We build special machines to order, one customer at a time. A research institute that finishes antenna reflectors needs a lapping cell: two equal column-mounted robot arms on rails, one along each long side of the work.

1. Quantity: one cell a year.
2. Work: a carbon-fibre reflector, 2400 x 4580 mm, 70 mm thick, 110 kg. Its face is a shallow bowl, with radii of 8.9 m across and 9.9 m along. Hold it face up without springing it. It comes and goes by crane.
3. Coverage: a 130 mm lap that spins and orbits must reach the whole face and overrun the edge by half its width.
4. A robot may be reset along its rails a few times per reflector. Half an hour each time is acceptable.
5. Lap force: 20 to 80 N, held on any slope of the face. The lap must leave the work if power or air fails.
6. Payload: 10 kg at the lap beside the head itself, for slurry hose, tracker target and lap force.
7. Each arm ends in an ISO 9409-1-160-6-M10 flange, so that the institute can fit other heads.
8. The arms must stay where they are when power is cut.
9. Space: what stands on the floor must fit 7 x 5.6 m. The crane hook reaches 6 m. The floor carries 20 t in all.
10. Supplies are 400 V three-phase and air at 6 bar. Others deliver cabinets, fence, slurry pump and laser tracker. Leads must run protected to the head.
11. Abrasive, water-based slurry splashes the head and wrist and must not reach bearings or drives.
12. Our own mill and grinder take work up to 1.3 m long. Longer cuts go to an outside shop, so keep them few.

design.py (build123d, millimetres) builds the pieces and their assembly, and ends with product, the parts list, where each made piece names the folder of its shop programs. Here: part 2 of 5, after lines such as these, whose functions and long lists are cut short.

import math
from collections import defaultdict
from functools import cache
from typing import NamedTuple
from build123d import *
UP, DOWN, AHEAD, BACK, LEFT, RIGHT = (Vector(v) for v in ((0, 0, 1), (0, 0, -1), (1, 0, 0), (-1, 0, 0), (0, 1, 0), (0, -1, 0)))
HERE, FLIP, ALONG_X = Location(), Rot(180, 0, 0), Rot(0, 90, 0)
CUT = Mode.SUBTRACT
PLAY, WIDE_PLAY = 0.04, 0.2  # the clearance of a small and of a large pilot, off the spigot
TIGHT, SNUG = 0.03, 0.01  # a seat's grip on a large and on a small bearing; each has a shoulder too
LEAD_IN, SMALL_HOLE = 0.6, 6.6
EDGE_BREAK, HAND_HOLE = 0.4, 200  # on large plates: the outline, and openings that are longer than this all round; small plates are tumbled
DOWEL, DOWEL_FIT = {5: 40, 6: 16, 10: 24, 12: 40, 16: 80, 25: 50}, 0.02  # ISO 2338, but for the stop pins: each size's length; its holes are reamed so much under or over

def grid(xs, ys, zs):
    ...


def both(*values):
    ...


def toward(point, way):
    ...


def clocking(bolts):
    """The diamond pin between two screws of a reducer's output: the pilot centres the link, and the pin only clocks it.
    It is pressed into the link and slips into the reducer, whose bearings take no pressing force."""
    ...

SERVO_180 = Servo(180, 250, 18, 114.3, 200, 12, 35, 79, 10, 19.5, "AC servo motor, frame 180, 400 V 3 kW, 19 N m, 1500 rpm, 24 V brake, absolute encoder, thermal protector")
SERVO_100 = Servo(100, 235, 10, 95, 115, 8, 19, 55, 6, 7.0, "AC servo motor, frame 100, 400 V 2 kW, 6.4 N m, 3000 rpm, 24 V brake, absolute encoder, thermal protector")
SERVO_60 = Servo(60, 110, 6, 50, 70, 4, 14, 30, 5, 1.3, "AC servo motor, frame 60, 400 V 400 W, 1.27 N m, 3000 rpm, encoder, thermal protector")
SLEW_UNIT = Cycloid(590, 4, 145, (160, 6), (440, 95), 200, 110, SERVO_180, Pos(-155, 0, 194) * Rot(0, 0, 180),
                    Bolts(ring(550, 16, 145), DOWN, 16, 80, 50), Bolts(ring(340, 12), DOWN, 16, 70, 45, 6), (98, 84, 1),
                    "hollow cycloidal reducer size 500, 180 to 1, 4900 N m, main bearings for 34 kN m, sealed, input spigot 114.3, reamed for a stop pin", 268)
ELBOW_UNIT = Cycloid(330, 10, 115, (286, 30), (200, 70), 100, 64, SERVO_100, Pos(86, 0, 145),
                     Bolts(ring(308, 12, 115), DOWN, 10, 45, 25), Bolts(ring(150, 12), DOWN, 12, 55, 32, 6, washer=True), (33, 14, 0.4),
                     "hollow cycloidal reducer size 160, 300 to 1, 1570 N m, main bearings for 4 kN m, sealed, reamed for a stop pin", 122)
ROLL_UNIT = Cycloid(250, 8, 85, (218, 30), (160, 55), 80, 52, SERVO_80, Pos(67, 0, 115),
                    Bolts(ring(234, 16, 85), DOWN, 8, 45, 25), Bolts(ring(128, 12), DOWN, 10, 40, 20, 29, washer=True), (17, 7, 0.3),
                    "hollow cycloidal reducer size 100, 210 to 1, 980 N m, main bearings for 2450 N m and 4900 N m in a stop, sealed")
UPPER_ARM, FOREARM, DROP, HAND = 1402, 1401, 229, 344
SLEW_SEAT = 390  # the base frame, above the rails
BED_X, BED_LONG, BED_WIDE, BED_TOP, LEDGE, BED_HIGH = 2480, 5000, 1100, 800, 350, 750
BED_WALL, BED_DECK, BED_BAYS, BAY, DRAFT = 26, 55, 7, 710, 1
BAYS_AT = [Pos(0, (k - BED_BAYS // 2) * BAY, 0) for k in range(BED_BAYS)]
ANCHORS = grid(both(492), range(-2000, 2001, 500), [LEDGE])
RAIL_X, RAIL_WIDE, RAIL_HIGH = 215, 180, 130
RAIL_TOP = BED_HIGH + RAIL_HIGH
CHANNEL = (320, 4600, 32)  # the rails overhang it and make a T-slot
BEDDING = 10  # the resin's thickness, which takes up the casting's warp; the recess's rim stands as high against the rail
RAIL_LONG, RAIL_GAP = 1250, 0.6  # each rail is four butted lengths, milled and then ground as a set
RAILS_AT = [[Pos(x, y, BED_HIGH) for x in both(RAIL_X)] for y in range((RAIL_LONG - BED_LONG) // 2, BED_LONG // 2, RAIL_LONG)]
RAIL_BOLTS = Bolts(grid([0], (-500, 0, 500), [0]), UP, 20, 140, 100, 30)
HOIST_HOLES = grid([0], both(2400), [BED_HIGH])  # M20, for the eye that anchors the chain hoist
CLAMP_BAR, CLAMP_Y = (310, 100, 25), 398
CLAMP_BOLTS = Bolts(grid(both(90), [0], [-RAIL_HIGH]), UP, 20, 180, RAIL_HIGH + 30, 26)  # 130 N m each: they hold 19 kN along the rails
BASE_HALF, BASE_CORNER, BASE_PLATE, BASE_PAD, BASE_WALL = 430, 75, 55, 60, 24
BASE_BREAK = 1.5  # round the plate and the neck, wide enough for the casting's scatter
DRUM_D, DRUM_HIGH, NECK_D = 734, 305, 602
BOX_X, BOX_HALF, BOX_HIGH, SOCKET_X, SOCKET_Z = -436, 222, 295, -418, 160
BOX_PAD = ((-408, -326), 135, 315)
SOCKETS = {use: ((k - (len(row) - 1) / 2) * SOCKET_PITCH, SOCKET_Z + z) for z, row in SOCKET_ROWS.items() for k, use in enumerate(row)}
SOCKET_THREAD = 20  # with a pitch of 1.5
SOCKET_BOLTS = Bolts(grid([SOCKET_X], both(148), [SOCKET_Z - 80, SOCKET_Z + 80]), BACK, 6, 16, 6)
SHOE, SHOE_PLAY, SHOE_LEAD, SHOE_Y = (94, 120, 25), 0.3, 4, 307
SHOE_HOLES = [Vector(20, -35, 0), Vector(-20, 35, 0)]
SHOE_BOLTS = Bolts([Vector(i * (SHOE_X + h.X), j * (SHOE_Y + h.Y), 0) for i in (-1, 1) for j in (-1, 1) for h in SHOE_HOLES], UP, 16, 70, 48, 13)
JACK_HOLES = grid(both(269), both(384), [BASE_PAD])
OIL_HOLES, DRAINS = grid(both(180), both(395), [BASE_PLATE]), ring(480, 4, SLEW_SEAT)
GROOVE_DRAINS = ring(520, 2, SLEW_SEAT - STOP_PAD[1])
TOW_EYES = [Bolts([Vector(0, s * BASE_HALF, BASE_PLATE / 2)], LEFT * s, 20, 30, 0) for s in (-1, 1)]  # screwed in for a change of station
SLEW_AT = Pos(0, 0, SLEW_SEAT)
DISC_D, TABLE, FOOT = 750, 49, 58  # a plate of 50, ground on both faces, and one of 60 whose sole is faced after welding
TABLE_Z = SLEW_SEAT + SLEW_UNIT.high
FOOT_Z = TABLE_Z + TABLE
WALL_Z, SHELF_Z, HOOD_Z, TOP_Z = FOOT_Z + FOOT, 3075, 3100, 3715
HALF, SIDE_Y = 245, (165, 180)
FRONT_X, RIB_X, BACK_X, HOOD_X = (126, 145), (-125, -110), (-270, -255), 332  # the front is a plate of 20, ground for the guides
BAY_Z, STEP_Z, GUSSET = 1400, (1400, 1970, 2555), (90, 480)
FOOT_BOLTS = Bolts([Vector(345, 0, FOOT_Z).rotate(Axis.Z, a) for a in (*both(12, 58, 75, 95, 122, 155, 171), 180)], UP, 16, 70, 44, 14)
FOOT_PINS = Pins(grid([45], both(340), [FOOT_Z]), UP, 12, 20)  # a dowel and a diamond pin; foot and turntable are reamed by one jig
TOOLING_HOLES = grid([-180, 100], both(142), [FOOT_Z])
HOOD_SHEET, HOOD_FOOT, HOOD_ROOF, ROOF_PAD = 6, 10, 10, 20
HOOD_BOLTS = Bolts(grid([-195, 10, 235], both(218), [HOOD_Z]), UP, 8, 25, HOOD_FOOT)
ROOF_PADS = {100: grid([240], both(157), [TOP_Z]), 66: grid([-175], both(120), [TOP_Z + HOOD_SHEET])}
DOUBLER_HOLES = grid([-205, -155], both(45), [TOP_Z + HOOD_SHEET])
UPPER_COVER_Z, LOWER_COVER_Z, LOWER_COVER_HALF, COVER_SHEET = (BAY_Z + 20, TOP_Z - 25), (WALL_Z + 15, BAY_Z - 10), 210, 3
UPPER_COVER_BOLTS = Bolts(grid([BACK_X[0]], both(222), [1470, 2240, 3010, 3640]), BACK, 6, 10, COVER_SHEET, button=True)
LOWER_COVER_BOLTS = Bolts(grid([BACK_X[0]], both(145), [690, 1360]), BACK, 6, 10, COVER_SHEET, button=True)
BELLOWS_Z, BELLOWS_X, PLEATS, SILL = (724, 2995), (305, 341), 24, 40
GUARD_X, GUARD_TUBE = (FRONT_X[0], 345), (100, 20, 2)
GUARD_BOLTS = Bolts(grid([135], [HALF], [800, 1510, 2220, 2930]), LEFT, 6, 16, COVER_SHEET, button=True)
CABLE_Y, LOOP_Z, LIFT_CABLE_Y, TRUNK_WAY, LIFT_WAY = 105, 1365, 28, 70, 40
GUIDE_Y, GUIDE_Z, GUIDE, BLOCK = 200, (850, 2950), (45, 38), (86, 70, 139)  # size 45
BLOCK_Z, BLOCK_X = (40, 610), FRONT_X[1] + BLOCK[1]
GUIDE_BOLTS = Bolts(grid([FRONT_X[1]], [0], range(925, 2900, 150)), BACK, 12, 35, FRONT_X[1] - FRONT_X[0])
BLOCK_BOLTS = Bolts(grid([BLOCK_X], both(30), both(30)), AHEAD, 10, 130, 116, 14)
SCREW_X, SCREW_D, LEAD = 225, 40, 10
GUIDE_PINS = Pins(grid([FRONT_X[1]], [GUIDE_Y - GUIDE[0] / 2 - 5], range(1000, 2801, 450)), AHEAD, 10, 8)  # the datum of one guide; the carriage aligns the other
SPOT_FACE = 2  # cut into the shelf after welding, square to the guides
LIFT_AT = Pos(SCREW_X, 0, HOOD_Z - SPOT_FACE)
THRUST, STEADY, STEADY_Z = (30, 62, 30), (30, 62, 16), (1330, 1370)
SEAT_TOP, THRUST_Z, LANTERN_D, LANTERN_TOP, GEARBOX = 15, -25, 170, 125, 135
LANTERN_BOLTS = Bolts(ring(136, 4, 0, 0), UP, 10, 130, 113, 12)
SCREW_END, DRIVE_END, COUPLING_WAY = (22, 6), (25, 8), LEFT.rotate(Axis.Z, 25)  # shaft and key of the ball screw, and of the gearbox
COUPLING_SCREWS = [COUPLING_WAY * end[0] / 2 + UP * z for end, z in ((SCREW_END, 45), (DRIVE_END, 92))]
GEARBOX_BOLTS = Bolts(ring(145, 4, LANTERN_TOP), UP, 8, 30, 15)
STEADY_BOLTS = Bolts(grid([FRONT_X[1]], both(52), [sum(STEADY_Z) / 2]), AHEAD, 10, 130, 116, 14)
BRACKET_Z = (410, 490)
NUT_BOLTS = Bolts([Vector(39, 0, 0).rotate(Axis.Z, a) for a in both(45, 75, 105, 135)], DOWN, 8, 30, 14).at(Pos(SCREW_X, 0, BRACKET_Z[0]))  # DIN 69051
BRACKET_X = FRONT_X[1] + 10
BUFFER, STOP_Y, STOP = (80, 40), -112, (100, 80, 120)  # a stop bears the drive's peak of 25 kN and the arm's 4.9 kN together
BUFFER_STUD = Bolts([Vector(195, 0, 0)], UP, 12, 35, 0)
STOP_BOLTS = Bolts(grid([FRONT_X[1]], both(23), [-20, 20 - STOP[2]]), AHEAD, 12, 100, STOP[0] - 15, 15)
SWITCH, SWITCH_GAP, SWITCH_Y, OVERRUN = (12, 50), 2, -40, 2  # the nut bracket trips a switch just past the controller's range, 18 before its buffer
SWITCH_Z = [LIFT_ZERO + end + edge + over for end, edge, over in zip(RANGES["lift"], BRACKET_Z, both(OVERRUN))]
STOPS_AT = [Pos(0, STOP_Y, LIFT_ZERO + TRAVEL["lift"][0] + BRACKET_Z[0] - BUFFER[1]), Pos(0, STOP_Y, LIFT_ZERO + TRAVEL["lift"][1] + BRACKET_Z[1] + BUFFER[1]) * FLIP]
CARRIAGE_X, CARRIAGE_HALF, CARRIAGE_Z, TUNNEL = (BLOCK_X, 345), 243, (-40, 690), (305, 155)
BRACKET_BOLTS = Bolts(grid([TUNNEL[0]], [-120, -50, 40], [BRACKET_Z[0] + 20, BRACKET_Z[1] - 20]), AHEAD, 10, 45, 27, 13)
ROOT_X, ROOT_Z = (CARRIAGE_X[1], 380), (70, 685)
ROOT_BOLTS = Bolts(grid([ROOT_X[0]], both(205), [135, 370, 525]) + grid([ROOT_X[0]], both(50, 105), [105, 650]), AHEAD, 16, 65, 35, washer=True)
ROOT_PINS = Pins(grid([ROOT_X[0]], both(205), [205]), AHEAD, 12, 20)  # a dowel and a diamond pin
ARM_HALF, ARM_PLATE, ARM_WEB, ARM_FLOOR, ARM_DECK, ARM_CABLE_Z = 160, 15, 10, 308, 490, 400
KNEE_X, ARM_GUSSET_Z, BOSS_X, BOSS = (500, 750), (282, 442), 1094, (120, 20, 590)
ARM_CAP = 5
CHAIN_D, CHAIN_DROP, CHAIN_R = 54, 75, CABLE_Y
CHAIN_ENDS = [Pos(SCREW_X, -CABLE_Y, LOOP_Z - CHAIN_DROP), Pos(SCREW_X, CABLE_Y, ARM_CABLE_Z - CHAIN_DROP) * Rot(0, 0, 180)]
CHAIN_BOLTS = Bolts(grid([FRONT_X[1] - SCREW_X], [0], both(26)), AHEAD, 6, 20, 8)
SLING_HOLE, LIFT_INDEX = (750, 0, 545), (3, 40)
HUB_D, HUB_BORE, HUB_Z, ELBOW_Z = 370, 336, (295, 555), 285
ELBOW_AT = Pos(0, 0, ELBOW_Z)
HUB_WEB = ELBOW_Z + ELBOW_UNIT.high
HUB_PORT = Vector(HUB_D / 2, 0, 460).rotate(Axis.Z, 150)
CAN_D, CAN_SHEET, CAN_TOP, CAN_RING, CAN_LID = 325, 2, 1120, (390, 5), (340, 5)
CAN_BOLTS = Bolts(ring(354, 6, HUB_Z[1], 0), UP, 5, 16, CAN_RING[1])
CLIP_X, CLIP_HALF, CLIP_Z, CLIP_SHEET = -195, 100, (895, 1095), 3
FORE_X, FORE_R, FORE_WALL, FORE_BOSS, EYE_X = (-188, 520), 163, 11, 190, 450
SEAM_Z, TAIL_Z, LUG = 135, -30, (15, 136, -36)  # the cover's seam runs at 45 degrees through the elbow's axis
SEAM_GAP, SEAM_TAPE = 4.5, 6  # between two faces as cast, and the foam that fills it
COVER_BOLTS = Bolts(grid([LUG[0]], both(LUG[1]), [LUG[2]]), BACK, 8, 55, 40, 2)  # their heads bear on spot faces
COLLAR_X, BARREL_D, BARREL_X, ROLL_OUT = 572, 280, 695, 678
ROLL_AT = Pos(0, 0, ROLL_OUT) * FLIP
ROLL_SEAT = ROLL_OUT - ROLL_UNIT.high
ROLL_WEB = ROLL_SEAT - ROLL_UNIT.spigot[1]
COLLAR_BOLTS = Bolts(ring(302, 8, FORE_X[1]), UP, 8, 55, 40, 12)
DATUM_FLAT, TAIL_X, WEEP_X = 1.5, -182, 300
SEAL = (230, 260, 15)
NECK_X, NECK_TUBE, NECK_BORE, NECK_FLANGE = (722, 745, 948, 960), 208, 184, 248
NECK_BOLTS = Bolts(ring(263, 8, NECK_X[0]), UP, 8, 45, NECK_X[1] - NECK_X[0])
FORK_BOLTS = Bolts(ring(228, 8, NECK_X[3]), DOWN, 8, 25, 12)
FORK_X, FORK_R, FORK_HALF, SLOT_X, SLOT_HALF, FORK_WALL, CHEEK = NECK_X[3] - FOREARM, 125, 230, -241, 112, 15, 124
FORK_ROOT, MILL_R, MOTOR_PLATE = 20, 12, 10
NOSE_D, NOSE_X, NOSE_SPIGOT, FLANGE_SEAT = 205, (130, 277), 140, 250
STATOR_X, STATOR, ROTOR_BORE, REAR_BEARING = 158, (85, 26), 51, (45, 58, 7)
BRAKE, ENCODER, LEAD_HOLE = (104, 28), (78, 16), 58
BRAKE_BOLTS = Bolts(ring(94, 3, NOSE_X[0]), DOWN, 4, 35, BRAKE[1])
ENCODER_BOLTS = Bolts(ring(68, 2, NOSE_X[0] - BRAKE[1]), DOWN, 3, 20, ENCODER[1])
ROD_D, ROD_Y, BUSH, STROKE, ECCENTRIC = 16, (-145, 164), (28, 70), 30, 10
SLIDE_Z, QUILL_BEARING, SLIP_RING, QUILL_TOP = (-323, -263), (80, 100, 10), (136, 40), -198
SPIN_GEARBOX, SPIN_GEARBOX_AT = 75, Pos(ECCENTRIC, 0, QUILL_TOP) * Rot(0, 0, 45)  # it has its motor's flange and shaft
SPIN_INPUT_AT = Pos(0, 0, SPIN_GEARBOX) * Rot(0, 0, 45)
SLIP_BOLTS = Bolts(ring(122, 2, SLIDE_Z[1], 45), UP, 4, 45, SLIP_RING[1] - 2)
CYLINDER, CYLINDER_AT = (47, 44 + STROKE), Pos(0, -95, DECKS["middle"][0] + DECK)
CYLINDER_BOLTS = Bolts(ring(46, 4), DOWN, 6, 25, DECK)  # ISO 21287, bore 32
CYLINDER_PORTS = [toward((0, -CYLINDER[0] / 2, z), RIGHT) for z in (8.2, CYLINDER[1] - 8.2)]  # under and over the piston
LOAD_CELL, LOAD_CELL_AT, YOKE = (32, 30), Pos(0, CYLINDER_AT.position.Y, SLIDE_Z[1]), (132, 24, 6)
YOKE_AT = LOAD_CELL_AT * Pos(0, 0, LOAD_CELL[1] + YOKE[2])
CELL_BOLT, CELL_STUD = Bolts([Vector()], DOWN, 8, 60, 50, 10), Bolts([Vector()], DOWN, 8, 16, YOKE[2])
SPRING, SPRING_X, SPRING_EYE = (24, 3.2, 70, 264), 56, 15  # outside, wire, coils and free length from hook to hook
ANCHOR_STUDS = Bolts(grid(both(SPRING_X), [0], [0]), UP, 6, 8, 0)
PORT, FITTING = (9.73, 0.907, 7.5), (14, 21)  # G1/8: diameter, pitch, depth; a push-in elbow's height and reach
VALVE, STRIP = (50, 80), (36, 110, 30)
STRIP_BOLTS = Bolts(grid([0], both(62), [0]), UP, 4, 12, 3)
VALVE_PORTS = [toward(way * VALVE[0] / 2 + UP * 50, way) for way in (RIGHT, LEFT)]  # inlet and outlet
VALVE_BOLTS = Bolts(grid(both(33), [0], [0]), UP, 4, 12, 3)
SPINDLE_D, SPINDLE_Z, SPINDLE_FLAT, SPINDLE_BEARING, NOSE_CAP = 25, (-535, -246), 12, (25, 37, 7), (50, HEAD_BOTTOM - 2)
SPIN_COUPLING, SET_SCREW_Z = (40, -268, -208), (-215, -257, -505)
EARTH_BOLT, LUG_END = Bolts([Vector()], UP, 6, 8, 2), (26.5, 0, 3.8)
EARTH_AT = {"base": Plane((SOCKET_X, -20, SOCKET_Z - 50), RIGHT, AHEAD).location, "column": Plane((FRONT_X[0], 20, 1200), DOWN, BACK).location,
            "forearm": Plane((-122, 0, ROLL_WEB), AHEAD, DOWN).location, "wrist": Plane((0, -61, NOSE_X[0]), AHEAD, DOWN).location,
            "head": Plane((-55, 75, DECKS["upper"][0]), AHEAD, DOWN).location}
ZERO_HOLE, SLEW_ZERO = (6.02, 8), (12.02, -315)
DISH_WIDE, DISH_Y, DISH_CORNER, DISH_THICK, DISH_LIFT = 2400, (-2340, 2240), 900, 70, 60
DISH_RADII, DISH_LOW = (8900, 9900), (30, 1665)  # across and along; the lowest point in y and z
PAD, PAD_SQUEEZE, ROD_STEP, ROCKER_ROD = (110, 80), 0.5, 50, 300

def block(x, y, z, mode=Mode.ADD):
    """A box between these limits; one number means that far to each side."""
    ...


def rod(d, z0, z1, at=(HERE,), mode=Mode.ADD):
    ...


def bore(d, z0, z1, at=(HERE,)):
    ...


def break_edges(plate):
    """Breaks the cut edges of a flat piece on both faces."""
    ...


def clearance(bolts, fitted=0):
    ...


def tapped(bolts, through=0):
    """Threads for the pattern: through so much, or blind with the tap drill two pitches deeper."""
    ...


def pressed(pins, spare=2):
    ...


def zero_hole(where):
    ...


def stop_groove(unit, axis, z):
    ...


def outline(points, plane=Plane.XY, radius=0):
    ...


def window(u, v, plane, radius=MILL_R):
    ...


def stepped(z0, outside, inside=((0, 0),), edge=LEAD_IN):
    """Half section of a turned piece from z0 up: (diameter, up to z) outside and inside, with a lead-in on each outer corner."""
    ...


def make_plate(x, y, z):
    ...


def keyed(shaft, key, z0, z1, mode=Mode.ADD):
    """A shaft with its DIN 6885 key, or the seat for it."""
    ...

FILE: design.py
@cache
def make_coupling():
    with BuildPart() as coupling:
        folds = [(46 if k % 2 else 54, 55 + 3 * k) for k in range(1, 10)]
        revolve(stepped(35, [(56, 55), *folds, (56, 105)], edge=0), Axis.Z)
        keyed(*SCREW_END, 35, 70, CUT)
        keyed(*DRIVE_END, 70, 105, CUT)
        bore(6, -1, 20, [toward(p, COUPLING_WAY) for p in COUPLING_SCREWS])
    return coupling.part


@cache
def make_gearbox():
    with BuildPart() as case:
        revolve(stepped(-4, [(110 - PLAY, 0), (162, 15), (115, 100), (128, GEARBOX)], [(DRIVE_END[0] + 0.1, 60), (34.1, GEARBOX - 4), (SERVO_100.pilot, 0)]), Axis.Z)
        clearance(GEARBOX_BOLTS.at(Pos(0, 0, -LANTERN_TOP)))
        tapped(SERVO_100.bolts(25).at(Pos(0, 0, GEARBOX)))
    return case.part


@cache
def make_gearbox_input():
    with BuildPart() as sun:
        rod(34, 60.2 - GEARBOX, -10)
        keyed(SERVO_100.shaft, SERVO_100.key, -SERVO_100.reach, 0, CUT)
    return sun.part


@cache
def make_gearbox_output():
    with BuildPart() as shaft:
        rod(DRIVE_END[0], -50, 60)
        keyed(*DRIVE_END, -50, -15)
    return shaft.part


@cache
def make_spin_gearbox():
    servo = SERVO_60
    with BuildPart() as case:
        for place, thick in ((HERE, servo.flange), (SPIN_INPUT_AT, -14)):
            with BuildSketch(Plane(place)):
                Rectangle(servo.frame, servo.frame)
                Circle(servo.pcd / 2 + 5, mode=Mode.INTERSECT)
            extrude(amount=thick)
        rod(servo.frame - 2, 0, SPIN_GEARBOX)
        rod(servo.pilot - PLAY, -3, 0)
        bore(servo.shaft + 0.1, -3, 35)
        bore(26.1, 35, SPIN_GEARBOX)
        bore(servo.pilot, -4, 0, [SPIN_INPUT_AT])
        clearance(servo.bolts(0))
        tapped(servo.bolts(12).at(SPIN_INPUT_AT))
    return case.part


@cache
def make_spin_gearbox_input():
    with BuildPart() as sun:
        rod(26, 35.2 - SPIN_GEARBOX, -10)
        keyed(SERVO_60.shaft, SERVO_60.key, -SERVO_60.reach, 0, CUT)
    return sun.part


@cache
def make_spin_gearbox_output():
    with BuildPart() as shaft:
        rod(SERVO_60.shaft, -SERVO_60.reach, 35)
        keyed(SERVO_60.shaft, SERVO_60.key, -SERVO_60.reach, -8)
    return shaft.part


SPIN_SCREWS = [Vector(0, r, z) for r, z in zip((SERVO_60.shaft / 2, SPINDLE_FLAT, SPINDLE_FLAT), SET_SCREW_Z)]  # the set screws' tips


@cache
def make_spin_coupling():
    with BuildPart() as coupling:
        rod(*SPIN_COUPLING)
        keyed(SERVO_60.shaft, SERVO_60.key, QUILL_TOP - SERVO_60.reach - 2, QUILL_TOP, CUT)
        bore(SPINDLE_D, *SPINDLE_Z)
        bore(6, -1, 20, [toward(p, LEFT) for p in SPIN_SCREWS[:2]])
    return coupling.part


@cache
def make_buffer():
    with BuildPart() as buffer:
        revolve(stepped(-BUFFER_STUD.length, [(BUFFER_STUD.m, 0), BUFFER]), Axis.Z)
    return buffer.part


@cache
def make_socket(thread, body, *inside):
    """A panel socket or bulkhead: its collar lies on z = 0."""
    with BuildPart() as socket:
        revolve(stepped(-14, [(thread, 0), (body + 5, 5), (body, 30)], inside, 0.4), Axis.Z)
    return socket.part


@cache
def make_terminal_strip():
    with BuildPart() as strip:
        block(STRIP[0] / 2, STRIP[1] / 2, (0, STRIP[2]))
        block(10, 70, (0, STRIP_BOLTS.grip))
        with Locations((0, 0, STRIP[2])):
            with GridLocations(12, 9, 3, 12):
                Box(6, 5, 8, mode=CUT)
        clearance(STRIP_BOLTS)
    return strip.part


@cache
def make_cable_clamp(d, thick, ways):
    """A split rubber insert that grips the cables in a wall; ways: (diameter, x, y) of each."""
    with BuildPart() as insert:
        revolve(stepped(-thick, [(d + 0.6, 0)]), Axis.Z)
        for size, x, y in ways:
            bore(size + 0.2, -thick, 0, [Pos(x, y, 0)])
    return insert.part


@cache
def make_chain_bracket():
    wall = CHAIN_BOLTS.points[0].X
    with BuildPart() as bracket:
        block((wall, wall + CHAIN_BOLTS.grip), 20, 35)
        block((wall, 0), 12, 15)
        rod(CHAIN_D + 12, -15, 15)
        bore(CHAIN_D + 0.4, -15, 15)
        clearance(CHAIN_BOLTS)
    return bracket.part


@cache
def make_stator():
    with BuildPart() as stator:  # stack and end windings
        revolve(stepped(-8, [(80, 0), STATOR, (80, STATOR[1] + 5.5)], [(65, 0), (63, STATOR[1]), (65, 0)], 0.3), Axis.Z)
    return stator.part


@cache
def make_brake():
    with BuildPart() as magnet:
        revolve(stepped(NOSE_X[0] - BRAKE[1], [(BRAKE[0], NOSE_X[0])], [(54.2, 0)]), Axis.Z)
        clearance(BRAKE_BOLTS)
        tapped(ENCODER_BOLTS)
    return magnet.part


@cache
def make_encoder():
    with BuildPart() as reader:
        revolve(stepped(NOSE_X[0] - BRAKE[1] - ENCODER[1], [(ENCODER[0], NOSE_X[0] - BRAKE[1])], [(54.2, 0)]), Axis.Z)
        clearance(ENCODER_BOLTS)
    return reader.part


@cache
def make_slip_ring():
    with BuildPart() as brushes:
        revolve(stepped(SLIDE_Z[1], [(SLIP_RING[0], SLIDE_Z[1] + SLIP_BOLTS.grip)], [(96, SLIDE_Z[1] + 2), (89.2, 0)]), Axis.Z)
        clearance(SLIP_BOLTS)
    return brushes.part


@cache
def make_cylinder():
    with BuildPart() as barrel:
        extrude(window(CYLINDER[0] / 2, CYLINDER[0] / 2, Plane.XY, 5), amount=CYLINDER[1])
        block(6, (CYLINDER[0] / 2, CYLINDER[0] / 2 + 8), (8, CYLINDER[1] - 4))  # the stroke's transmitter
        bore(32, 18, 30 + STROKE)
        bore(12.1, 0, 18)
        bore(PORT[0], -PORT[2], 0, CYLINDER_PORTS)
        tapped(CYLINDER_BOLTS)
    return barrel.part


@cache
def make_piston_rod():
    with BuildPart() as piston:
        revolve(stepped(YOKE_AT.position.Z - CYLINDER_AT.position.Z, [(12, 18 + STROKE), (31.9, 30 + STROKE)]), Axis.Z)
        tapped(CELL_STUD.at(CYLINDER_AT.inverse() * YOKE_AT))
    return piston.part


@cache
def make_load_cell():
    with BuildPart() as cell:
        revolve(stepped(0, [LOAD_CELL, (CELL_STUD.m, LOAD_CELL[1] + CELL_STUD.length)]), Axis.Z)
        tapped(CELL_BOLT)
    return cell.part


@cache
def make_spring_anchor():
    with BuildPart() as post:
        revolve(stepped(-ANCHOR_STUDS.length, [(ANCHOR_STUDS.m, 0), (10, SPRING_EYE + 5)]), Axis.Z)
        for x in both(2):
            block((x, 3 * x), 6, (SPRING_EYE - 7, SPRING_EYE + 5), CUT)
        bore(4, -5, 5, [toward((0, 0, SPRING_EYE - 0.5), AHEAD)])
    return post.part


@cache
def make_valve():
    with BuildPart() as valve:
        extrude(window(VALVE[0] / 2, VALVE[0] / 2, Plane.XY, 4), amount=VALVE[1])
        block(40, 12, (0, VALVE_BOLTS.grip))
        bore(PORT[0], -PORT[2], 0, VALVE_PORTS)
        clearance(VALVE_BOLTS)
    return valve.part


@cache
def make_air_fitting(elbow):
    """A push-in elbow whose hose comes from +x, or a flat silencer."""
    with BuildPart() as fitting:
        with BuildSketch():
            RegularPolygon(6.5, 6, major_radius=False)
        extrude(amount=5)
        rod(PORT[0], -6, 0)
        if elbow:
            branch = [toward((0, 0, FITTING[0]), AHEAD)]
            rod(12.8, 5, FITTING[0] + 6.4)
            rod(12, 0, FITTING[1], branch)
            bore(4, 0, 4, branch)
            bore(6.1, 4, FITTING[1], branch)
        bore(4.2, -6, FITTING[0] + 2.5 if elbow else 3)
    return fitting.part


@cache
def make_earth_lug():
    with BuildPart() as lug:
        rod(12, 0, EARTH_BOLT.grip)
        block((0, 15), 2.4, (1, EARTH_BOLT.grip))
        barrel = [toward((0, 0, LUG_END[2]), AHEAD)]
        rod(6.7, 13, LUG_END[0], barrel)
        bore(4.1, 19, LUG_END[0], barrel)
        bore(6.4, 0, EARTH_BOLT.grip)
    return lug.part


@cache
def make_bellows(length):
    """Pleated cloth between two end frames."""
    cloth, frame = 3, 3
    zigzag = [(BELLOWS_X[k % 2] - cloth * (k % 2), frame + k * (length - 2 * frame) / (2 * PLEATS)) for k in range(2 * PLEATS + 1)]
    with BuildPart() as bellows:
        extrude(outline(zigzag + [(x + cloth, z) for x, z in zigzag[::-1]], Plane.XZ), amount=CARRIAGE_HALF, both=True)
        block(BELLOWS_X, CARRIAGE_HALF, (0, frame))
        block(BELLOWS_X, CARRIAGE_HALF, (length - frame, length))
    return bellows.part


@cache
def make_pad():
    """Its crown's centre of curvature is the origin."""
    with BuildPart() as pad:
        Sphere(PAD[0] / 2)
        block(PAD[0], PAD[0], (-PAD[0], 15), CUT)
        revolve(stepped(PAD[0] / 2 - PAD[1] - 20, [(50, PAD[0] / 2 - PAD[1]), (PAD[0] + 10, 15)], edge=8), Axis.Z)
        bore(16, -PAD[1], -15)
    return pad.part


def dish_z(x, y):
    """The height of the reflector's face: the off-axis paraboloid by its two radii at the middle"""
    return DISH_LOW[1] + x ** 2 / (2 * DISH_RADII[0]) + (y - DISH_LOW[0]) ** 2 / (2 * DISH_RADII[1])


def make_reflector():
    face = Face.make_surface_from_array_of_points([[(x, y, dish_z(x, y)) for x in range(-1300, 1301, 260)] for y in range(-2450, 2351, 400)], tol=0.001)
    with BuildPart() as dish:
        with BuildSketch() as plan:
            with Locations((0, sum(DISH_Y) / 2)):
                Rectangle(DISH_WIDE, DISH_Y[1] - DISH_Y[0])
            fillet(plan.vertices().group_by(Axis.Y)[0], DISH_CORNER)
        extrude(amount=2 * DISH_LOW[1])
        add(Solid.extrude(face, DOWN * DISH_THICK), mode=Mode.INTERSECT)
    return dish.part


# ================================================================ bed and base
@cache
def bed_recess():
    half, floor, high = RAIL_X + RAIL_WIDE / 2 + BEDDING, BED_HIGH - BEDDING, 4 * BEDDING
    mouth = half + high * math.tan(math.radians(2 * DRAFT))
    with BuildPart() as recess:
        extrude(outline([(-half, floor), (half, floor), (mouth, floor + high), (-mouth, floor + high)], Plane.XZ, 4), amount=BED_LONG, both=True)
    return recess.part


@cache
def bed_skin():
    """The bed's outside; its walls have draft"""
    lean = math.tan(math.radians(DRAFT))
    with BuildPart() as skin:
        extrude(window(BED_WIDE / 2 + 3, BED_LONG / 2 + BED_HIGH * lean, Plane.XY, 0), amount=LEDGE, taper=DRAFT)
        extrude(window(BED_TOP / 2 + 3, BED_LONG / 2 + (BED_HIGH - LEDGE) * lean, Plane.XY.offset(LEDGE), 0), amount=BED_HIGH + BEDDING - LEDGE, taper=DRAFT)
        extrude(window(CHANNEL[0] / 2, CHANNEL[1] / 2, Plane.XY.offset(BED_HIGH - CHANNEL[2]), 0), amount=CHANNEL[2] + BEDDING, taper=-2 * DRAFT, mode=CUT)
        fillet(skin.edges().filter_by_position(Axis.Z, BED_HIGH - CHANNEL[2] - 1, BED_HIGH - 1), 4)
        fillet(skin.edges().filter_by(Axis.Y).filter_by_position(Axis.Z, LEDGE - 1, LEDGE + 1).sort_by(Axis.X)[1:3], 6)
        add(bed_recess(), mode=CUT)
    return skin.part


@cache
def bed_bay(below=0):
    """One cored bay between two ribs, open to the floor"""
    low, high = BED_WIDE / 2 - BED_WALL - 3, BED_TOP / 2 - BED_WALL - 3
    half = [(low, -below), (low, LEDGE - 40), (high, LEDGE - 40), (high, BED_HIGH - BED_DECK)]
    with BuildPart() as bay:
        extrude(outline(half + [(-x, z) for x, z in half[::-1]], Plane.XZ), amount=(BAY - BED_WALL) / 2, both=True)
        fillet(bay.edges().filter_by_position(Axis.Z, 1, BED_HIGH), 3)
    return bay.part


@cache
def make_bed():
    with BuildPart() as bed:
        add(bed_skin())
        with Locations(*BAYS_AT):
            add(bed_bay(), mode=CUT)
        bore(50, -40, 0, ANCHORS)  # the bed is levelled on wedges, grouted and anchored
        bore(20, -BED_DECK, 0, HOIST_HOLES)
        for seat in sum(RAILS_AT, []):
            tapped(RAIL_BOLTS.at(seat), BED_DECK)
    return bed.part


@cache
def make_rail(stock=0):
    """With stock, as it is before grinding."""
    with BuildPart() as rail:
        block(RAIL_WIDE / 2 + stock, (RAIL_LONG - RAIL_GAP) / 2, (-stock, RAIL_HIGH + stock))
        chamfer(rail.edges().group_by(Axis.Z)[-1], LEAD_IN + 2 * stock)
        clearance(RAIL_BOLTS._replace(grip=RAIL_BOLTS.grip + stock, sunk=RAIL_BOLTS.sunk + stock).at(Pos(0, 0, -stock)))
    return rail.part


@cache
def make_rail_bedding():
    with BuildPart() as resin:
        add(bed_recess())
        block((CHANNEL[0] / 2 + 2, BED_TOP), BED_LONG / 2 - 1, (0, BED_HIGH + BEDDING), Mode.INTERSECT)
        block(RAIL_X + RAIL_WIDE / 2, BED_LONG, (BED_HIGH, RAIL_TOP), CUT)
        for _, seat in RAILS_AT:
            clearance(RAIL_BOLTS.at(seat * Pos(0, 0, -BEDDING)))
    return resin.part


@cache
def make_clamp_bar():
    with BuildPart() as bar:  # its round ends let it be turned into the T-slot
        with BuildSketch():
            Circle(CLAMP_BAR[0] / 2)
            Rectangle(*CLAMP_BAR[:2], mode=Mode.INTERSECT)
        extrude(amount=-CLAMP_BAR[2])
        tapped(CLAMP_BOLTS.at(Pos(0, 0, RAIL_HIGH)), CLAMP_BAR[2])
    return bar.part


@cache
def make_guide_shoe():
    with BuildPart() as shoe:
        Box(*SHOE)
        chamfer(shoe.edges().filter_by(Axis.Z), SHOE_LEAD)
        bore(SHOE_BOLTS.m, -SHOE[2], SHOE[2], SHOE_HOLES)
    return shoe.part


@cache
def base_skin():
    a, b = BASE_HALF, BASE_HALF - BASE_CORNER
    lean = math.tan(math.radians(DRAFT))
    drum = DRUM_D / 2 - lean * (DRUM_HIGH - BASE_PLATE)
    with BuildPart() as skin:
        with BuildSketch(Plane.XZ) as half:
            Polygon((0, BASE_PLATE), (DRUM_D / 2, BASE_PLATE), (drum, DRUM_HIGH), (NECK_D / 2, DRUM_HIGH),
                    (NECK_D / 2 - 2, SLEW_SEAT), (0, SLEW_SEAT), align=None)
            fillet(half.vertices().sort_by(Axis.X)[-3], 5)
            fillet(half.vertices().sort_by(Axis.X)[-2], 32)
        revolve(axis=Axis.Z)
        extrude(outline([(a, b), (b, a), (-b, a), (-a, b), (-a, -b), (-b, -a), (b, -a), (a, -b)]), amount=BASE_PLATE, dir=UP, taper=DRAFT)
        chamfer(skin.edges().filter_by(GeomType.LINE).filter_by_position(Axis.Z, BASE_PLATE - 1, BASE_PLATE + 1), BASE_BREAK)
        for angle in range(0, 360, 90):  # corner pads
            pad = [(230, a - 3), (230, 320), (320, 230), (a - 3, 230), (a - 3, b - 1), (b - 1, a - 3)]
            extrude(outline(pad, Plane.XY.rotated((0, 0, angle)).offset(BASE_PLATE)), amount=BASE_PAD - BASE_PLATE, dir=UP, taper=10)
        box = extrude(window((BOX_X, -200), BOX_HALF, Plane.XY, 0), amount=BOX_HIGH, dir=UP, taper=DRAFT, mode=Mode.PRIVATE)
        add(box.solid().chamfer(24, None, box.edges().group_by(Axis.Z)[-1]))
        extrude(window(*BOX_PAD[:2], Plane.XY.offset(BOX_HIGH)), amount=BOX_PAD[2] - BOX_HIGH, dir=UP, taper=10)
    return skin.part


@cache
def base_room(out=0):
    """The cored room, and the window for the sockets; with out, its prints too"""
    inside, neck = DRUM_D / 2 - BASE_WALL - 4, NECK_D / 2 - 32
    with BuildPart() as room:
        with BuildSketch(Plane.XZ) as half:
            Polygon((0, -out), (inside, -out), (inside, DRUM_HIGH - 48), (inside - 20, DRUM_HIGH - 28), (neck, DRUM_HIGH - 28), (neck, SLEW_SEAT - 48), (0, SLEW_SEAT - 48), align=None)
            fillet([v for v in half.vertices() if v.X > 1 and v.Y > 1], 8)
        revolve(axis=Axis.Z)
        box = make_plate((SOCKET_X + BASE_WALL, -200), BOX_HALF - BASE_WALL - 4, (-out, BOX_HIGH - 30))
        add(box.solid().fillet(5, box.edges().filter_by_position(Axis.Z, 1, BOX_HIGH)))
        extrude(window(132, (SOCKET_Z - 65, SOCKET_Z + 65), Plane.YZ.offset(SOCKET_X)), amount=BASE_WALL, dir=AHEAD)
        extrude(window(165, (SOCKET_Z - 97, SOCKET_Z + 97), Plane.YZ.offset(SOCKET_X), 6), amount=SOCKET_X - BOX_X, dir=BACK)
    return room.part


@cache
def make_base():
    with BuildPart() as base:
        add(base_skin())
        levels = base.edges().group_by(Axis.Z)
        chamfer(levels[0] + levels[-1], BASE_BREAK)
        add(base_room(), mode=CUT)
        bore(SLEW_UNIT.pilot, DRUM_HIGH, SLEW_SEAT)
        clearance(SLEW_UNIT.carrier_bolts.at(SLEW_AT))
        pressed(clocking(SLEW_UNIT.carrier_bolts).at(SLEW_AT))
        stop_groove(SLEW_UNIT, "slew", SLEW_SEAT)
        bore(7, -40, 0, GROOVE_DRAINS)
        bore(SLEW_ZERO[0], -15, 0, [Pos(SLEW_ZERO[1], 0, DRUM_HIGH)])
        for eye in TOW_EYES:
            tapped(eye)
        clearance(SHOE_BOLTS)
        for y in both(CLAMP_Y):
            clearance(CLAMP_BOLTS.at(Pos(0, y, 0)), 21)  # ISO 273 fine: the screws take the clamp bars along
        bore(22, -BASE_PAD, 0, JACK_HOLES)
        bore(SMALL_HOLE, -BASE_PLATE, 0, OIL_HOLES + DRAINS)  # oil for the rails, and drains under the reducer's seal
        tapped(SOCKET_BOLTS)
    return base.part


@cache
def make_socket_plate():
    with BuildPart() as plate:
        extrude(window(161, (SOCKET_Z - 93, SOCKET_Z + 93), Plane.YZ.offset(SOCKET_X), 6), amount=SOCKET_BOLTS.grip, dir=BACK)
        break_edges(plate)
        clearance(SOCKET_BOLTS)
        bore(SOCKET_THREAD, 0, SOCKET_BOLTS.grip, [toward((SOCKET_X, *spot), BACK) for spot in SOCKETS.values()])  # threads for the sockets
        tapped(EARTH_BOLT.at(EARTH_AT["base"]), SOCKET_BOLTS.grip)
    return plate.part

# ================================================================ column
@cache
def make_turntable():
    motor = SLEW_AT * SLEW_UNIT.motor_at
    with BuildPart() as table:
        rod(DISC_D, TABLE_Z, FOOT_Z)
        bore(SLEW_UNIT.spigot[0], TABLE_Z, FOOT_Z)
        bore(SERVO_180.pilot, -TABLE, 0, [motor])
        break_edges(table)
        tapped(SLEW_UNIT.case_bolts.at(SLEW_AT))
        tapped(SERVO_180.bolts(40).at(motor))
        tapped(FOOT_BOLTS)
        pressed(FOOT_PINS)
        bore(SLEW_ZERO[0], TABLE_Z, FOOT_Z, [Pos(SLEW_ZERO[1], 0, 0)])
        bore(SMALL_HOLE, -TABLE, 0, TOOLING_HOLES)
    return table.part


@cache
def make_column_foot():
    with BuildPart() as foot:
        rod(DISC_D, FOOT_Z, WALL_Z)
        extrude(window((-250, 70), 120, Plane.XY.offset(FOOT_Z)), amount=FOOT, dir=UP, mode=CUT)  # slew motor and cables
        break_edges(foot)
        clearance(FOOT_BOLTS)
        bore(FOOT_PINS.d + DOWEL_FIT, 0, FOOT, FOOT_PINS.seats())
        bore(14, FOOT_Z, WALL_Z, [Pos(SLEW_ZERO[1], 0, 0)])  # for the zero pin
        bore(SMALL_HOLE, 0, FOOT, TOOLING_HOLES)
        bore(13, 0, 6, TOOLING_HOLES)
    return foot.part


@cache
def make_column_front():
    with BuildPart() as wall:
        block(FRONT_X, HALF, (WALL_Z, SHELF_Z))
        break_edges(wall)
        for y in both(GUIDE_Y):
            clearance(GUIDE_BOLTS.at(Pos(0, y, 0)))
        pressed(GUIDE_PINS, 3)
        for bolts in (STEADY_BOLTS, CHAIN_BOLTS.at(CHAIN_ENDS[0]), *map(STOP_BOLTS.at, STOPS_AT)):
            tapped(bolts, FRONT_X[1] - FRONT_X[0])
        for place in GUARDS_AT:
            tapped(GUARD_BOLTS.at(place))
        bore(TRUNK_WAY, -30, 0, [toward((FRONT_X[1], -CABLE_Y, LOOP_Z), AHEAD)])  # cable way
        bore(SWITCH[0] + 0.5, -30, 0, [toward((FRONT_X[1], SWITCH_Y, z), AHEAD) for z in SWITCH_Z])
        tapped(EARTH_BOLT.at(EARTH_AT["column"]))
    return wall.part


@cache
def make_column_back():
    with BuildPart() as wall:
        block(BACK_X, HALF, (WALL_Z, SHELF_Z))
        for z in ((740, 1310), (1520, 2180), (2300, 2960)):  # service windows
            extrude(window(120, z, Plane.YZ.offset(BACK_X[0]), 50), amount=20, dir=AHEAD, mode=CUT)
        break_edges(wall)
        for bolts in (UPPER_COVER_BOLTS, LOWER_COVER_BOLTS):
            tapped(bolts, BACK_X[1] - BACK_X[0])
    return wall.part


@cache
def make_column_rib():
    with BuildPart() as rib:
        extrude(outline([(SIDE_Y[1], WALL_Z), (HALF + GUSSET[0], WALL_Z), (HALF + GUSSET[0], WALL_Z + 20), (HALF, WALL_Z + GUSSET[1]),
                         (HALF, SHELF_Z), (SIDE_Y[1], SHELF_Z)], Plane.YZ), amount=(RIB_X[1] - RIB_X[0]) / 2, both=True)
        break_edges(rib)
    return rib.part


@cache
def make_shelf():
    with BuildPart() as shelf:
        block((BACK_X[0], HOOD_X), HALF, (SHELF_Z, HOOD_Z))
        bore(101, -30, SPOT_FACE, [LIFT_AT])  # for the bearing seat
        break_edges(shelf)
        bore(LANTERN_D + 4, 0, SPOT_FACE, [LIFT_AT])
        bore(LIFT_WAY, -30, 0, [Pos(0, LIFT_CABLE_Y, HOOD_Z)])  # cable way
        for bolts in (HOOD_BOLTS, LANTERN_BOLTS.at(LIFT_AT)):
            tapped(bolts, HOOD_Z - SHELF_Z)
    return shelf.part


@cache
def make_hood_frame():
    with BuildPart() as frame:
        block((BACK_X[0], HOOD_X), HALF, (HOOD_Z, HOOD_Z + HOOD_FOOT))
        extrude(window((BACK_X[0] + 20, HOOD_X - 16), SIDE_Y[0] - 5, Plane.XY.offset(HOOD_Z)), amount=HOOD_FOOT, dir=UP, mode=CUT)
        break_edges(frame)
        clearance(HOOD_BOLTS)
    return frame.part


HOOD_WALL_Z = (HOOD_Z + HOOD_FOOT, TOP_Z - HOOD_ROOF)


@cache
def make_hood_back():
    with BuildPart() as wall:
        block((BACK_X[0], BACK_X[0] + HOOD_SHEET), HALF, HOOD_WALL_Z)
        break_edges(wall)
        tapped(UPPER_COVER_BOLTS, HOOD_SHEET)
    return wall.part


def make_roof(x, y, z):
    with BuildPart() as roof:
        block(x, y, z)
        break_edges(roof)
        bore(18, -ROOF_PAD, 0, ROOF_PADS[100] + ROOF_PADS[66])  # room for the eyes' shanks
        bore(9, -HOOD_SHEET, 0, DOUBLER_HOLES)
    return roof.part


@cache
def make_roof_pad(size):
    with BuildPart() as pad:  # tapped for an eye, by which the column is lifted without its arm; a set screw shuts it
        extrude(window(size / 2, size / 2, Plane.XY, 5), amount=ROOF_PAD, dir=UP)
        bore(16, 0, ROOF_PAD)
    return pad.part


def make_rear_cover(half, z, bolts):
    with BuildPart() as cover:
        extrude(window(half, z, Plane.YZ.offset(BACK_X[0]), 4), amount=COVER_SHEET, dir=BACK)
        break_edges(cover)
        clearance(bolts)
    return cover.part


GUARDS_AT = [HERE, Pos(0, 0, sum(BELLOWS_Z)) * FLIP]


@cache
def make_guard():
    with BuildPart() as guard:
        block(GUARD_X, (HALF, HALF + COVER_SHEET), (BELLOWS_Z[0] - SILL, BELLOWS_Z[1] + SILL))
        break_edges(guard)
        clearance(GUARD_BOLTS)
    return guard.part


def make_angle(wide, high, wall, length):
    with BuildPart() as angle:
        extrude(outline([(0, 0), (wide, 0), (wide, wall), (wall, wall), (wall, high), (0, high)], Plane.XZ), amount=length / 2, both=True)
    return angle.part


# the lift's bearing seats and stops
@cache
def make_thrust_seat():
    with BuildPart() as seat:
        revolve(stepped(-70, [(100, 0), (LANTERN_D, SEAT_TOP)], [(52, THRUST_Z), (THRUST[1], 0)]), Axis.Z)
        clearance(LANTERN_BOLTS)
    return seat.part


@cache
def make_lantern():
    with BuildPart() as lantern:
        revolve(stepped(THRUST_Z + THRUST[2] - TIGHT, [(THRUST[1] - PLAY, SEAT_TOP), (LANTERN_D, LANTERN_TOP)], [(52, 28), (90, LANTERN_TOP - 6), (110, 0)]), Axis.Z)
        clearance(LANTERN_BOLTS)
        tapped(GEARBOX_BOLTS)
        bore(18, 0, LANTERN_D / 2, [toward(p, COUPLING_WAY) for p in COUPLING_SCREWS])  # key holes for the coupling
    return lantern.part


@cache
def make_steady_seat():
    with BuildPart() as seat:
        block((FRONT_X[1], FRONT_X[1] + 130), 70, STEADY_Z)
        bore(STEADY[1] + PLAY, -STEADY[2] - 2, 0, [Pos(SCREW_X, 0, STEADY_Z[1])])  # a sliding fit, with room under the bearing
        bore(52, -50, 0, [Pos(SCREW_X, 0, STEADY_Z[1])])
        clearance(STEADY_BOLTS)
    return seat.part


@cache
def make_stop_block():
    with BuildPart() as stop:
        block((FRONT_X[1], FRONT_X[1] + STOP[0]), STOP[1] / 2, (-STOP[2], 0))
        clearance(STOP_BOLTS)
        tapped(BUFFER_STUD)
    return stop.part


@cache
def make_nut_bracket():
    with BuildPart() as bracket:
        block((BRACKET_X, TUNNEL[0]), (-150, 60), BRACKET_Z)
        bore(63, *BRACKET_Z, [Pos(SCREW_X, 0, 0)])
        tapped(NUT_BOLTS)
        tapped(BRACKET_BOLTS)
    return bracket.part


# ================================================================ carriage and upper arm
@cache
def make_carriage():
    with BuildPart() as carriage:
        block(CARRIAGE_X, CARRIAGE_HALF, CARRIAGE_Z)
        block((BLOCK_X, TUNNEL[0]), TUNNEL[1], CARRIAGE_Z, CUT)
        for place in grid([0], both(GUIDE_Y), BLOCK_Z):
            clearance(BLOCK_BOLTS.at(Pos(place)))
        clearance(BRACKET_BOLTS)
        tapped(ROOT_BOLTS)
        tapped(CHAIN_BOLTS.at(CHAIN_ENDS[1]))
        pressed(ROOT_PINS)
        bore(TRUNK_WAY, -50, 0, [toward((CARRIAGE_X[1], CABLE_Y, ARM_CABLE_Z), AHEAD)])
    return carriage.part


@cache
def make_arm_root():
    with BuildPart() as plate:
        block(ROOT_X, CARRIAGE_HALF, ROOT_Z)
        clearance(ROOT_BOLTS)
        bore(ROOT_PINS.d + DOWEL_FIT, 0, ROOT_BOLTS.grip, ROOT_PINS.seats())
        bore(TRUNK_WAY, -50, 0, [toward((ROOT_X[1], CABLE_Y, ARM_CABLE_Z), AHEAD)])  # cable way
        break_edges(plate)
    return plate.part


ARM_INSIDE = ARM_HALF - ARM_PLATE
ARM_TIP = UPPER_ARM - math.sqrt((HUB_D / 2) ** 2 - ARM_INSIDE ** 2) + EDGE_BREAK


@cache
def make_arm_side():
    low, high = ROOT_Z[0] + 8, ROOT_Z[1] - ARM_CAP
    with BuildPart() as side:
        extrude(outline([(ROOT_X[1], low), (KNEE_X[0], low), (KNEE_X[1], HUB_Z[0]), (ARM_TIP, HUB_Z[0]), (ARM_TIP, HUB_Z[1]), (ARM_TIP - 40, HUB_Z[1]),
                         (KNEE_X[0] + 10, high), (ROOT_X[1], high)], Plane.XZ), amount=ARM_PLATE / 2, both=True)
        break_edges(side)
        bore(50, -ARM_PLATE, ARM_PLATE, [toward(SLING_HOLE, LEFT)])  # for the crane's hook
    return side.part


@cache
def make_arm_web():
    with BuildPart() as web:
        block((ROOT_X[1], ARM_TIP - 12), ARM_INSIDE, (0, ARM_WEB))
        bore(HUB_D, 0, ARM_WEB, [Pos(UPPER_ARM, 0, 0)])
        bore(BOSS[0] + 0.4, 0, ARM_WEB, [Pos(BOSS_X, 0, 0)])
    return web.part


@cache
def make_arm_rib():
    low, end = ARM_DECK + ARM_WEB, BOSS_X - BOSS[0] / 2
    with BuildPart() as rib:
        extrude(outline([(ROOT_X[1], low), (end, low), (end, BOSS[2] - 4), (KNEE_X[0] + 100, 620), (ROOT_X[1], ROOT_Z[1] - 5)], Plane.XZ), amount=ARM_PLATE / 2, both=True)
        break_edges(rib)
    return rib.part


@cache
def make_arm_gusset():
    with BuildPart() as gusset:
        extrude(outline([(ROOT_X[1], ARM_HALF), (KNEE_X[0] + 10, ARM_HALF), (KNEE_X[0] + 10, ARM_HALF + 16), (ROOT_X[1], CARRIAGE_HALF - 12)]), amount=ARM_PLATE / 2, both=True)
    return gusset.part


@cache
def make_arm_cap():
    with BuildPart() as cap:
        extrude(outline([(ROOT_X[1], ARM_HALF - 50), (KNEE_X[0] + 10, ARM_HALF - 35), (KNEE_X[0] + 10, ARM_HALF + 16), (ROOT_X[1], CARRIAGE_HALF - 12)]), amount=ARM_CAP / 2, both=True)
    return cap.part


@cache
def make_elbow_hub():
    with BuildPart() as hub:
        revolve(stepped(HUB_Z[0], [(HUB_D, HUB_Z[1])], [(HUB_BORE, HUB_WEB), (ELBOW_UNIT.spigot[0], HUB_WEB + ELBOW_UNIT.spigot[1]), (HUB_BORE, 0)]), Axis.Z)
        tapped(ELBOW_UNIT.case_bolts.at(ELBOW_AT), ELBOW_UNIT.spigot[1])
        tapped(CAN_BOLTS)
        bore(50, -25, 0, [toward(HUB_PORT, (HUB_PORT.X, HUB_PORT.Y, 0))])  # cable way
        zero_hole("hub")
    return hub.part


@cache
def make_can_ring():
    with BuildPart() as flange:
        rod(CAN_RING[0], HUB_Z[1], HUB_Z[1] + CAN_RING[1])
        bore(CAN_D - 10, HUB_Z[1], CAN_TOP)
        break_edges(flange)
        clearance(CAN_BOLTS)
    return flange.part


CLIP_LEG = -CLIP_X - math.sqrt((CAN_D / 2) ** 2 - (CLIP_HALF - CLIP_SHEET) ** 2)
CLIP_WINDOWS, CLIP_WINDOW, CLIP_HOLES = (-55, 5), (34, 140), [(62, -50), (62, 50)]


@cache
def make_hose_bracket():
    """The channel on the elbow's can, to which the slurry hose is tied."""
    middle = Plane.YZ.offset(CLIP_X).shift_origin((CLIP_X, 0, sum(CLIP_Z) / 2))
    with BuildPart() as bracket:
        with BuildSketch(Plane.XY.offset(CLIP_Z[0])):
            with Locations((CLIP_X + CLIP_LEG, 0)):
                RectangleRounded(2 * CLIP_LEG, 2 * CLIP_HALF, 2 * CLIP_SHEET + 1)
                RectangleRounded(2 * (CLIP_LEG - CLIP_SHEET), 2 * (CLIP_HALF - CLIP_SHEET), CLIP_SHEET + 1, mode=CUT)
                Rectangle(CLIP_LEG, 2 * CLIP_HALF, align=(Align.MIN, Align.CENTER), mode=CUT)
        extrude(amount=CLIP_Z[1] - CLIP_Z[0])
        with BuildSketch(middle):
            with Locations(*[(y, 0) for y in CLIP_WINDOWS]):
                RectangleRounded(*CLIP_WINDOW, 5)
            with Locations(*CLIP_HOLES):
                Circle(7, mode=Mode.ADD)
        extrude(amount=CLIP_SHEET, mode=CUT)
    return bracket.part


# ================================================================ forearm
@cache
def forearm_body(wall=0):
    """The forearm with its cover as one body; with wall, the room inside."""
    r, rear, front = FORE_R - wall, FORE_X[0] + wall, FORE_X[1] - (26 if wall else 0)
    top = ELBOW_Z - (ELBOW_UNIT.carrier_bolts.grip + 3 if wall else 0)
    tail = FORE_X[0] + TAIL_Z + wall * math.sqrt(2)
    with BuildPart() as body:
        extrude(window((rear, front + 20), r, Plane.XY, 0), amount=top, dir=UP, taper=DRAFT)
        with Locations((0, 0, DROP - wall)):  # all but the elbow's boss comes down to the flat top
            slab = Box(2000, 2000, 100, align=(Align.CENTER, Align.CENTER, Align.MIN), mode=Mode.PRIVATE)
            boss = Cone(FORE_BOSS - wall - 8, FORE_BOSS - wall - 14, 100, align=(Align.CENTER, Align.CENTER, Align.MIN), mode=Mode.PRIVATE)
        add(slab - boss, mode=CUT)
        with BuildSketch(Plane.YZ.offset(rear)):
            Circle(r)
            Rectangle(2 * r, r, align=(Align.CENTER, Align.MIN), mode=CUT)
        extrude(amount=front - rear)
        block((front, front + 50), 200, 300, CUT)
        extrude(outline([(tail - 50, 50), (tail - 50, -200), (tail + 200, -200)], Plane.XZ), amount=200, both=True, mode=CUT)
        for y in both(r):  # bevels on the rear corners
            bevel = [(rear - 10, y - math.copysign(28, y)), (rear + 28, y + math.copysign(10, y)), (rear - 10, y + math.copysign(10, y))]
            extrude(outline(bevel, Plane.XY.offset(-100)), amount=400, dir=Vector(1, -math.copysign(1, y), 57), mode=CUT)
        if not wall:
            block(600, 200, (-200, DATUM_FLAT - r), CUT)  # a narrow flat under the belly
            with Locations((EYE_X, 0, DROP + 6)):
                Cone(66, 62, 12)
            with Locations((EYE_X, 0, DROP + 10)):
                Cone(24, 26, 4, mode=CUT)
    return body.part


@cache
def cover_side(gap=0):
    """All that lies on the cover's side of the seam."""
    slant = gap * math.sqrt(2)
    with BuildPart() as wedge:
        extrude(outline([(-300, SEAM_Z - gap), (gap - slant - SEAM_Z, SEAM_Z - gap), (200 - slant, -200), (-300, -200)], Plane.XZ), amount=200, both=True)
    return wedge.part


@cache
def forearm_lugs(x0, x1, grow=0):
    with BuildPart() as lugs:
        for s in (-1, 1):
            block((x0, x1), (s * (LUG[1] - 14 - grow), s * 200), (LUG[2] - 13 - grow, LUG[2] + 13 + grow))
    return lugs.part


@cache
def forearm_room():
    with BuildPart() as room:
        add(forearm_body(FORE_WALL))
        add(cover_side())
        add(forearm_lugs(LUG[0], 90), mode=CUT)
    return room.part


@cache
def make_forearm():
    with BuildPart() as forearm:
        add(forearm_body())
        add(forearm_room(), mode=CUT)
        block((FORE_X[0], TAIL_X), 200, 300, CUT)
        bore(ELBOW_UNIT.pilot, DROP, ELBOW_Z)
        clearance(ELBOW_UNIT.carrier_bolts.at(ELBOW_AT))
        pressed(clocking(ELBOW_UNIT.carrier_bolts).at(ELBOW_AT))
        stop_groove(ELBOW_UNIT, "elbow", ELBOW_Z)
        zero_hole("forearm")
        bore(3.5, -FORE_R, FORE_WALL + 1 - FORE_R, [Pos(WEEP_X, 0, 0)])  # a weep hole
        bore(BARREL_D, FORE_X[1] - 40, FORE_X[1], [ALONG_X])
        tapped(COLLAR_BOLTS.at(ALONG_X))
        tapped(COVER_BOLTS)
        bore(16, DROP - 20, DROP + 8, [Pos(EYE_X, 0, 0)])  # for a lifting eye; a set screw shuts it
    return forearm.part


@cache
def forearm_cover_casting():
    seat = LUG[0] - COVER_BOLTS.grip - COVER_BOLTS.sunk
    with BuildPart() as shell:
        add(forearm_body())
        add(forearm_body(7) - forearm_lugs(-200, 90, 7), mode=CUT)
        add(cover_side(SEAM_GAP), mode=Mode.INTERSECT)
        add(forearm_lugs(-200, seat), mode=CUT)  # screw pockets
        add(forearm_lugs(LUG[0], 90, SEAM_GAP), mode=CUT)
    return shell.part


@cache
def make_forearm_cover():
    with BuildPart() as cover:
        add(forearm_cover_casting())
        clearance(COVER_BOLTS)
    return cover.part


@cache
def make_seam_tape(upper):
    """It fills the seam from lug to lug, round the back or under the belly."""
    with BuildPart() as tape:
        add(cover_side(SEAM_GAP - SEAM_TAPE))
        add(cover_side(SEAM_GAP) - forearm_lugs(LUG[0], 90, SEAM_GAP), mode=CUT)
        add(forearm_body(1) - forearm_body(10), mode=Mode.INTERSECT)
        add(forearm_lugs(LUG[0], 90, SEAM_GAP - SEAM_TAPE), mode=CUT)
        block((-300, LUG[0] + 9 if upper else 300), 300, (LUG[2], 300 if upper else -300), Mode.INTERSECT)
    return tape.part


@cache
def make_roll_housing():
    with BuildPart() as housing:
        revolve(stepped(FORE_X[1] - 6, [(BARREL_D - WIDE_PLAY, FORE_X[1]), (2 * FORE_R - 2, COLLAR_X), (BARREL_D, BARREL_X)],
                        [(268, ROLL_WEB), (ROLL_UNIT.spigot[0], ROLL_SEAT), (ROLL_UNIT.od + 2, BARREL_X - SEAL[2]), (SEAL[1], 0)]), Axis.Z)
        clearance(COLLAR_BOLTS)
        tapped(ROLL_UNIT.case_bolts.at(ROLL_AT), ROLL_UNIT.spigot[1])
        tapped(EARTH_BOLT.at(EARTH_AT["forearm"]))
        zero_hole("barrel")
    return housing.part


SLEEVE_32, SLEEVE_Z, SLEEVE_MOUTH = (32, 28), (-200, 15), 1.2


@cache
def make_roll_flange():
    with BuildPart() as flange:
        revolve(stepped(ROLL_OUT, [(SEAL[0], BARREL_X + 4), (BARREL_D, NECK_X[0]), (NECK_BORE - WIDE_PLAY, NECK_X[0] + 5)],
                        [(ROLL_UNIT.pilot, ROLL_OUT + 7), (ROLL_UNIT.bore + 4, 0)]), Axis.Z)
        clearance(ROLL_UNIT.carrier_bolts.at(ROLL_AT))
        pressed(clocking(ROLL_UNIT.carrier_bolts).at(ROLL_AT))
        tapped(NECK_BOLTS, NECK_X[0] - BARREL_X)
        zero_hole("roll flange")
    return flange.part


@cache
def make_neck():
    with BuildPart() as neck:
        revolve(stepped(NECK_X[0], [(BARREL_D, NECK_X[1]), (NECK_TUBE, NECK_X[2]), (NECK_FLANGE, NECK_X[3]), (NECK_BORE + 10 - WIDE_PLAY, NECK_X[3] + 4)], [(NECK_BORE, 0)]), Axis.Z)
        clearance(NECK_BOLTS)
        clearance(FORK_BOLTS)
    return neck.part


# ================================================================ fork and wrist
def fork_plan(inset, z, root=None, corner=MILL_R):
    """The fork's outline seen along the bend axis."""
    r, x = FORK_R - inset, FORK_X + (inset if root is None else root)
    with BuildSketch(Plane.XY.offset(z)) as plan:
        with BuildLine():
            Polyline((0, r), (x, r), (x, -r), (0, -r))
            ThreePointArc((0, -r), (r, 0), (0, r))
        make_face()
        if corner:
            fillet(plan.vertices().group_by(Axis.X)[0], corner)
    return plan.sketch


LIDS_AT = [Pos(0, 0, FORK_HALF), FLIP * Pos(0, 0, FORK_HALF)]
WELL_X, WELL_HALF = (-404, -304), 52  # the bend motor's well
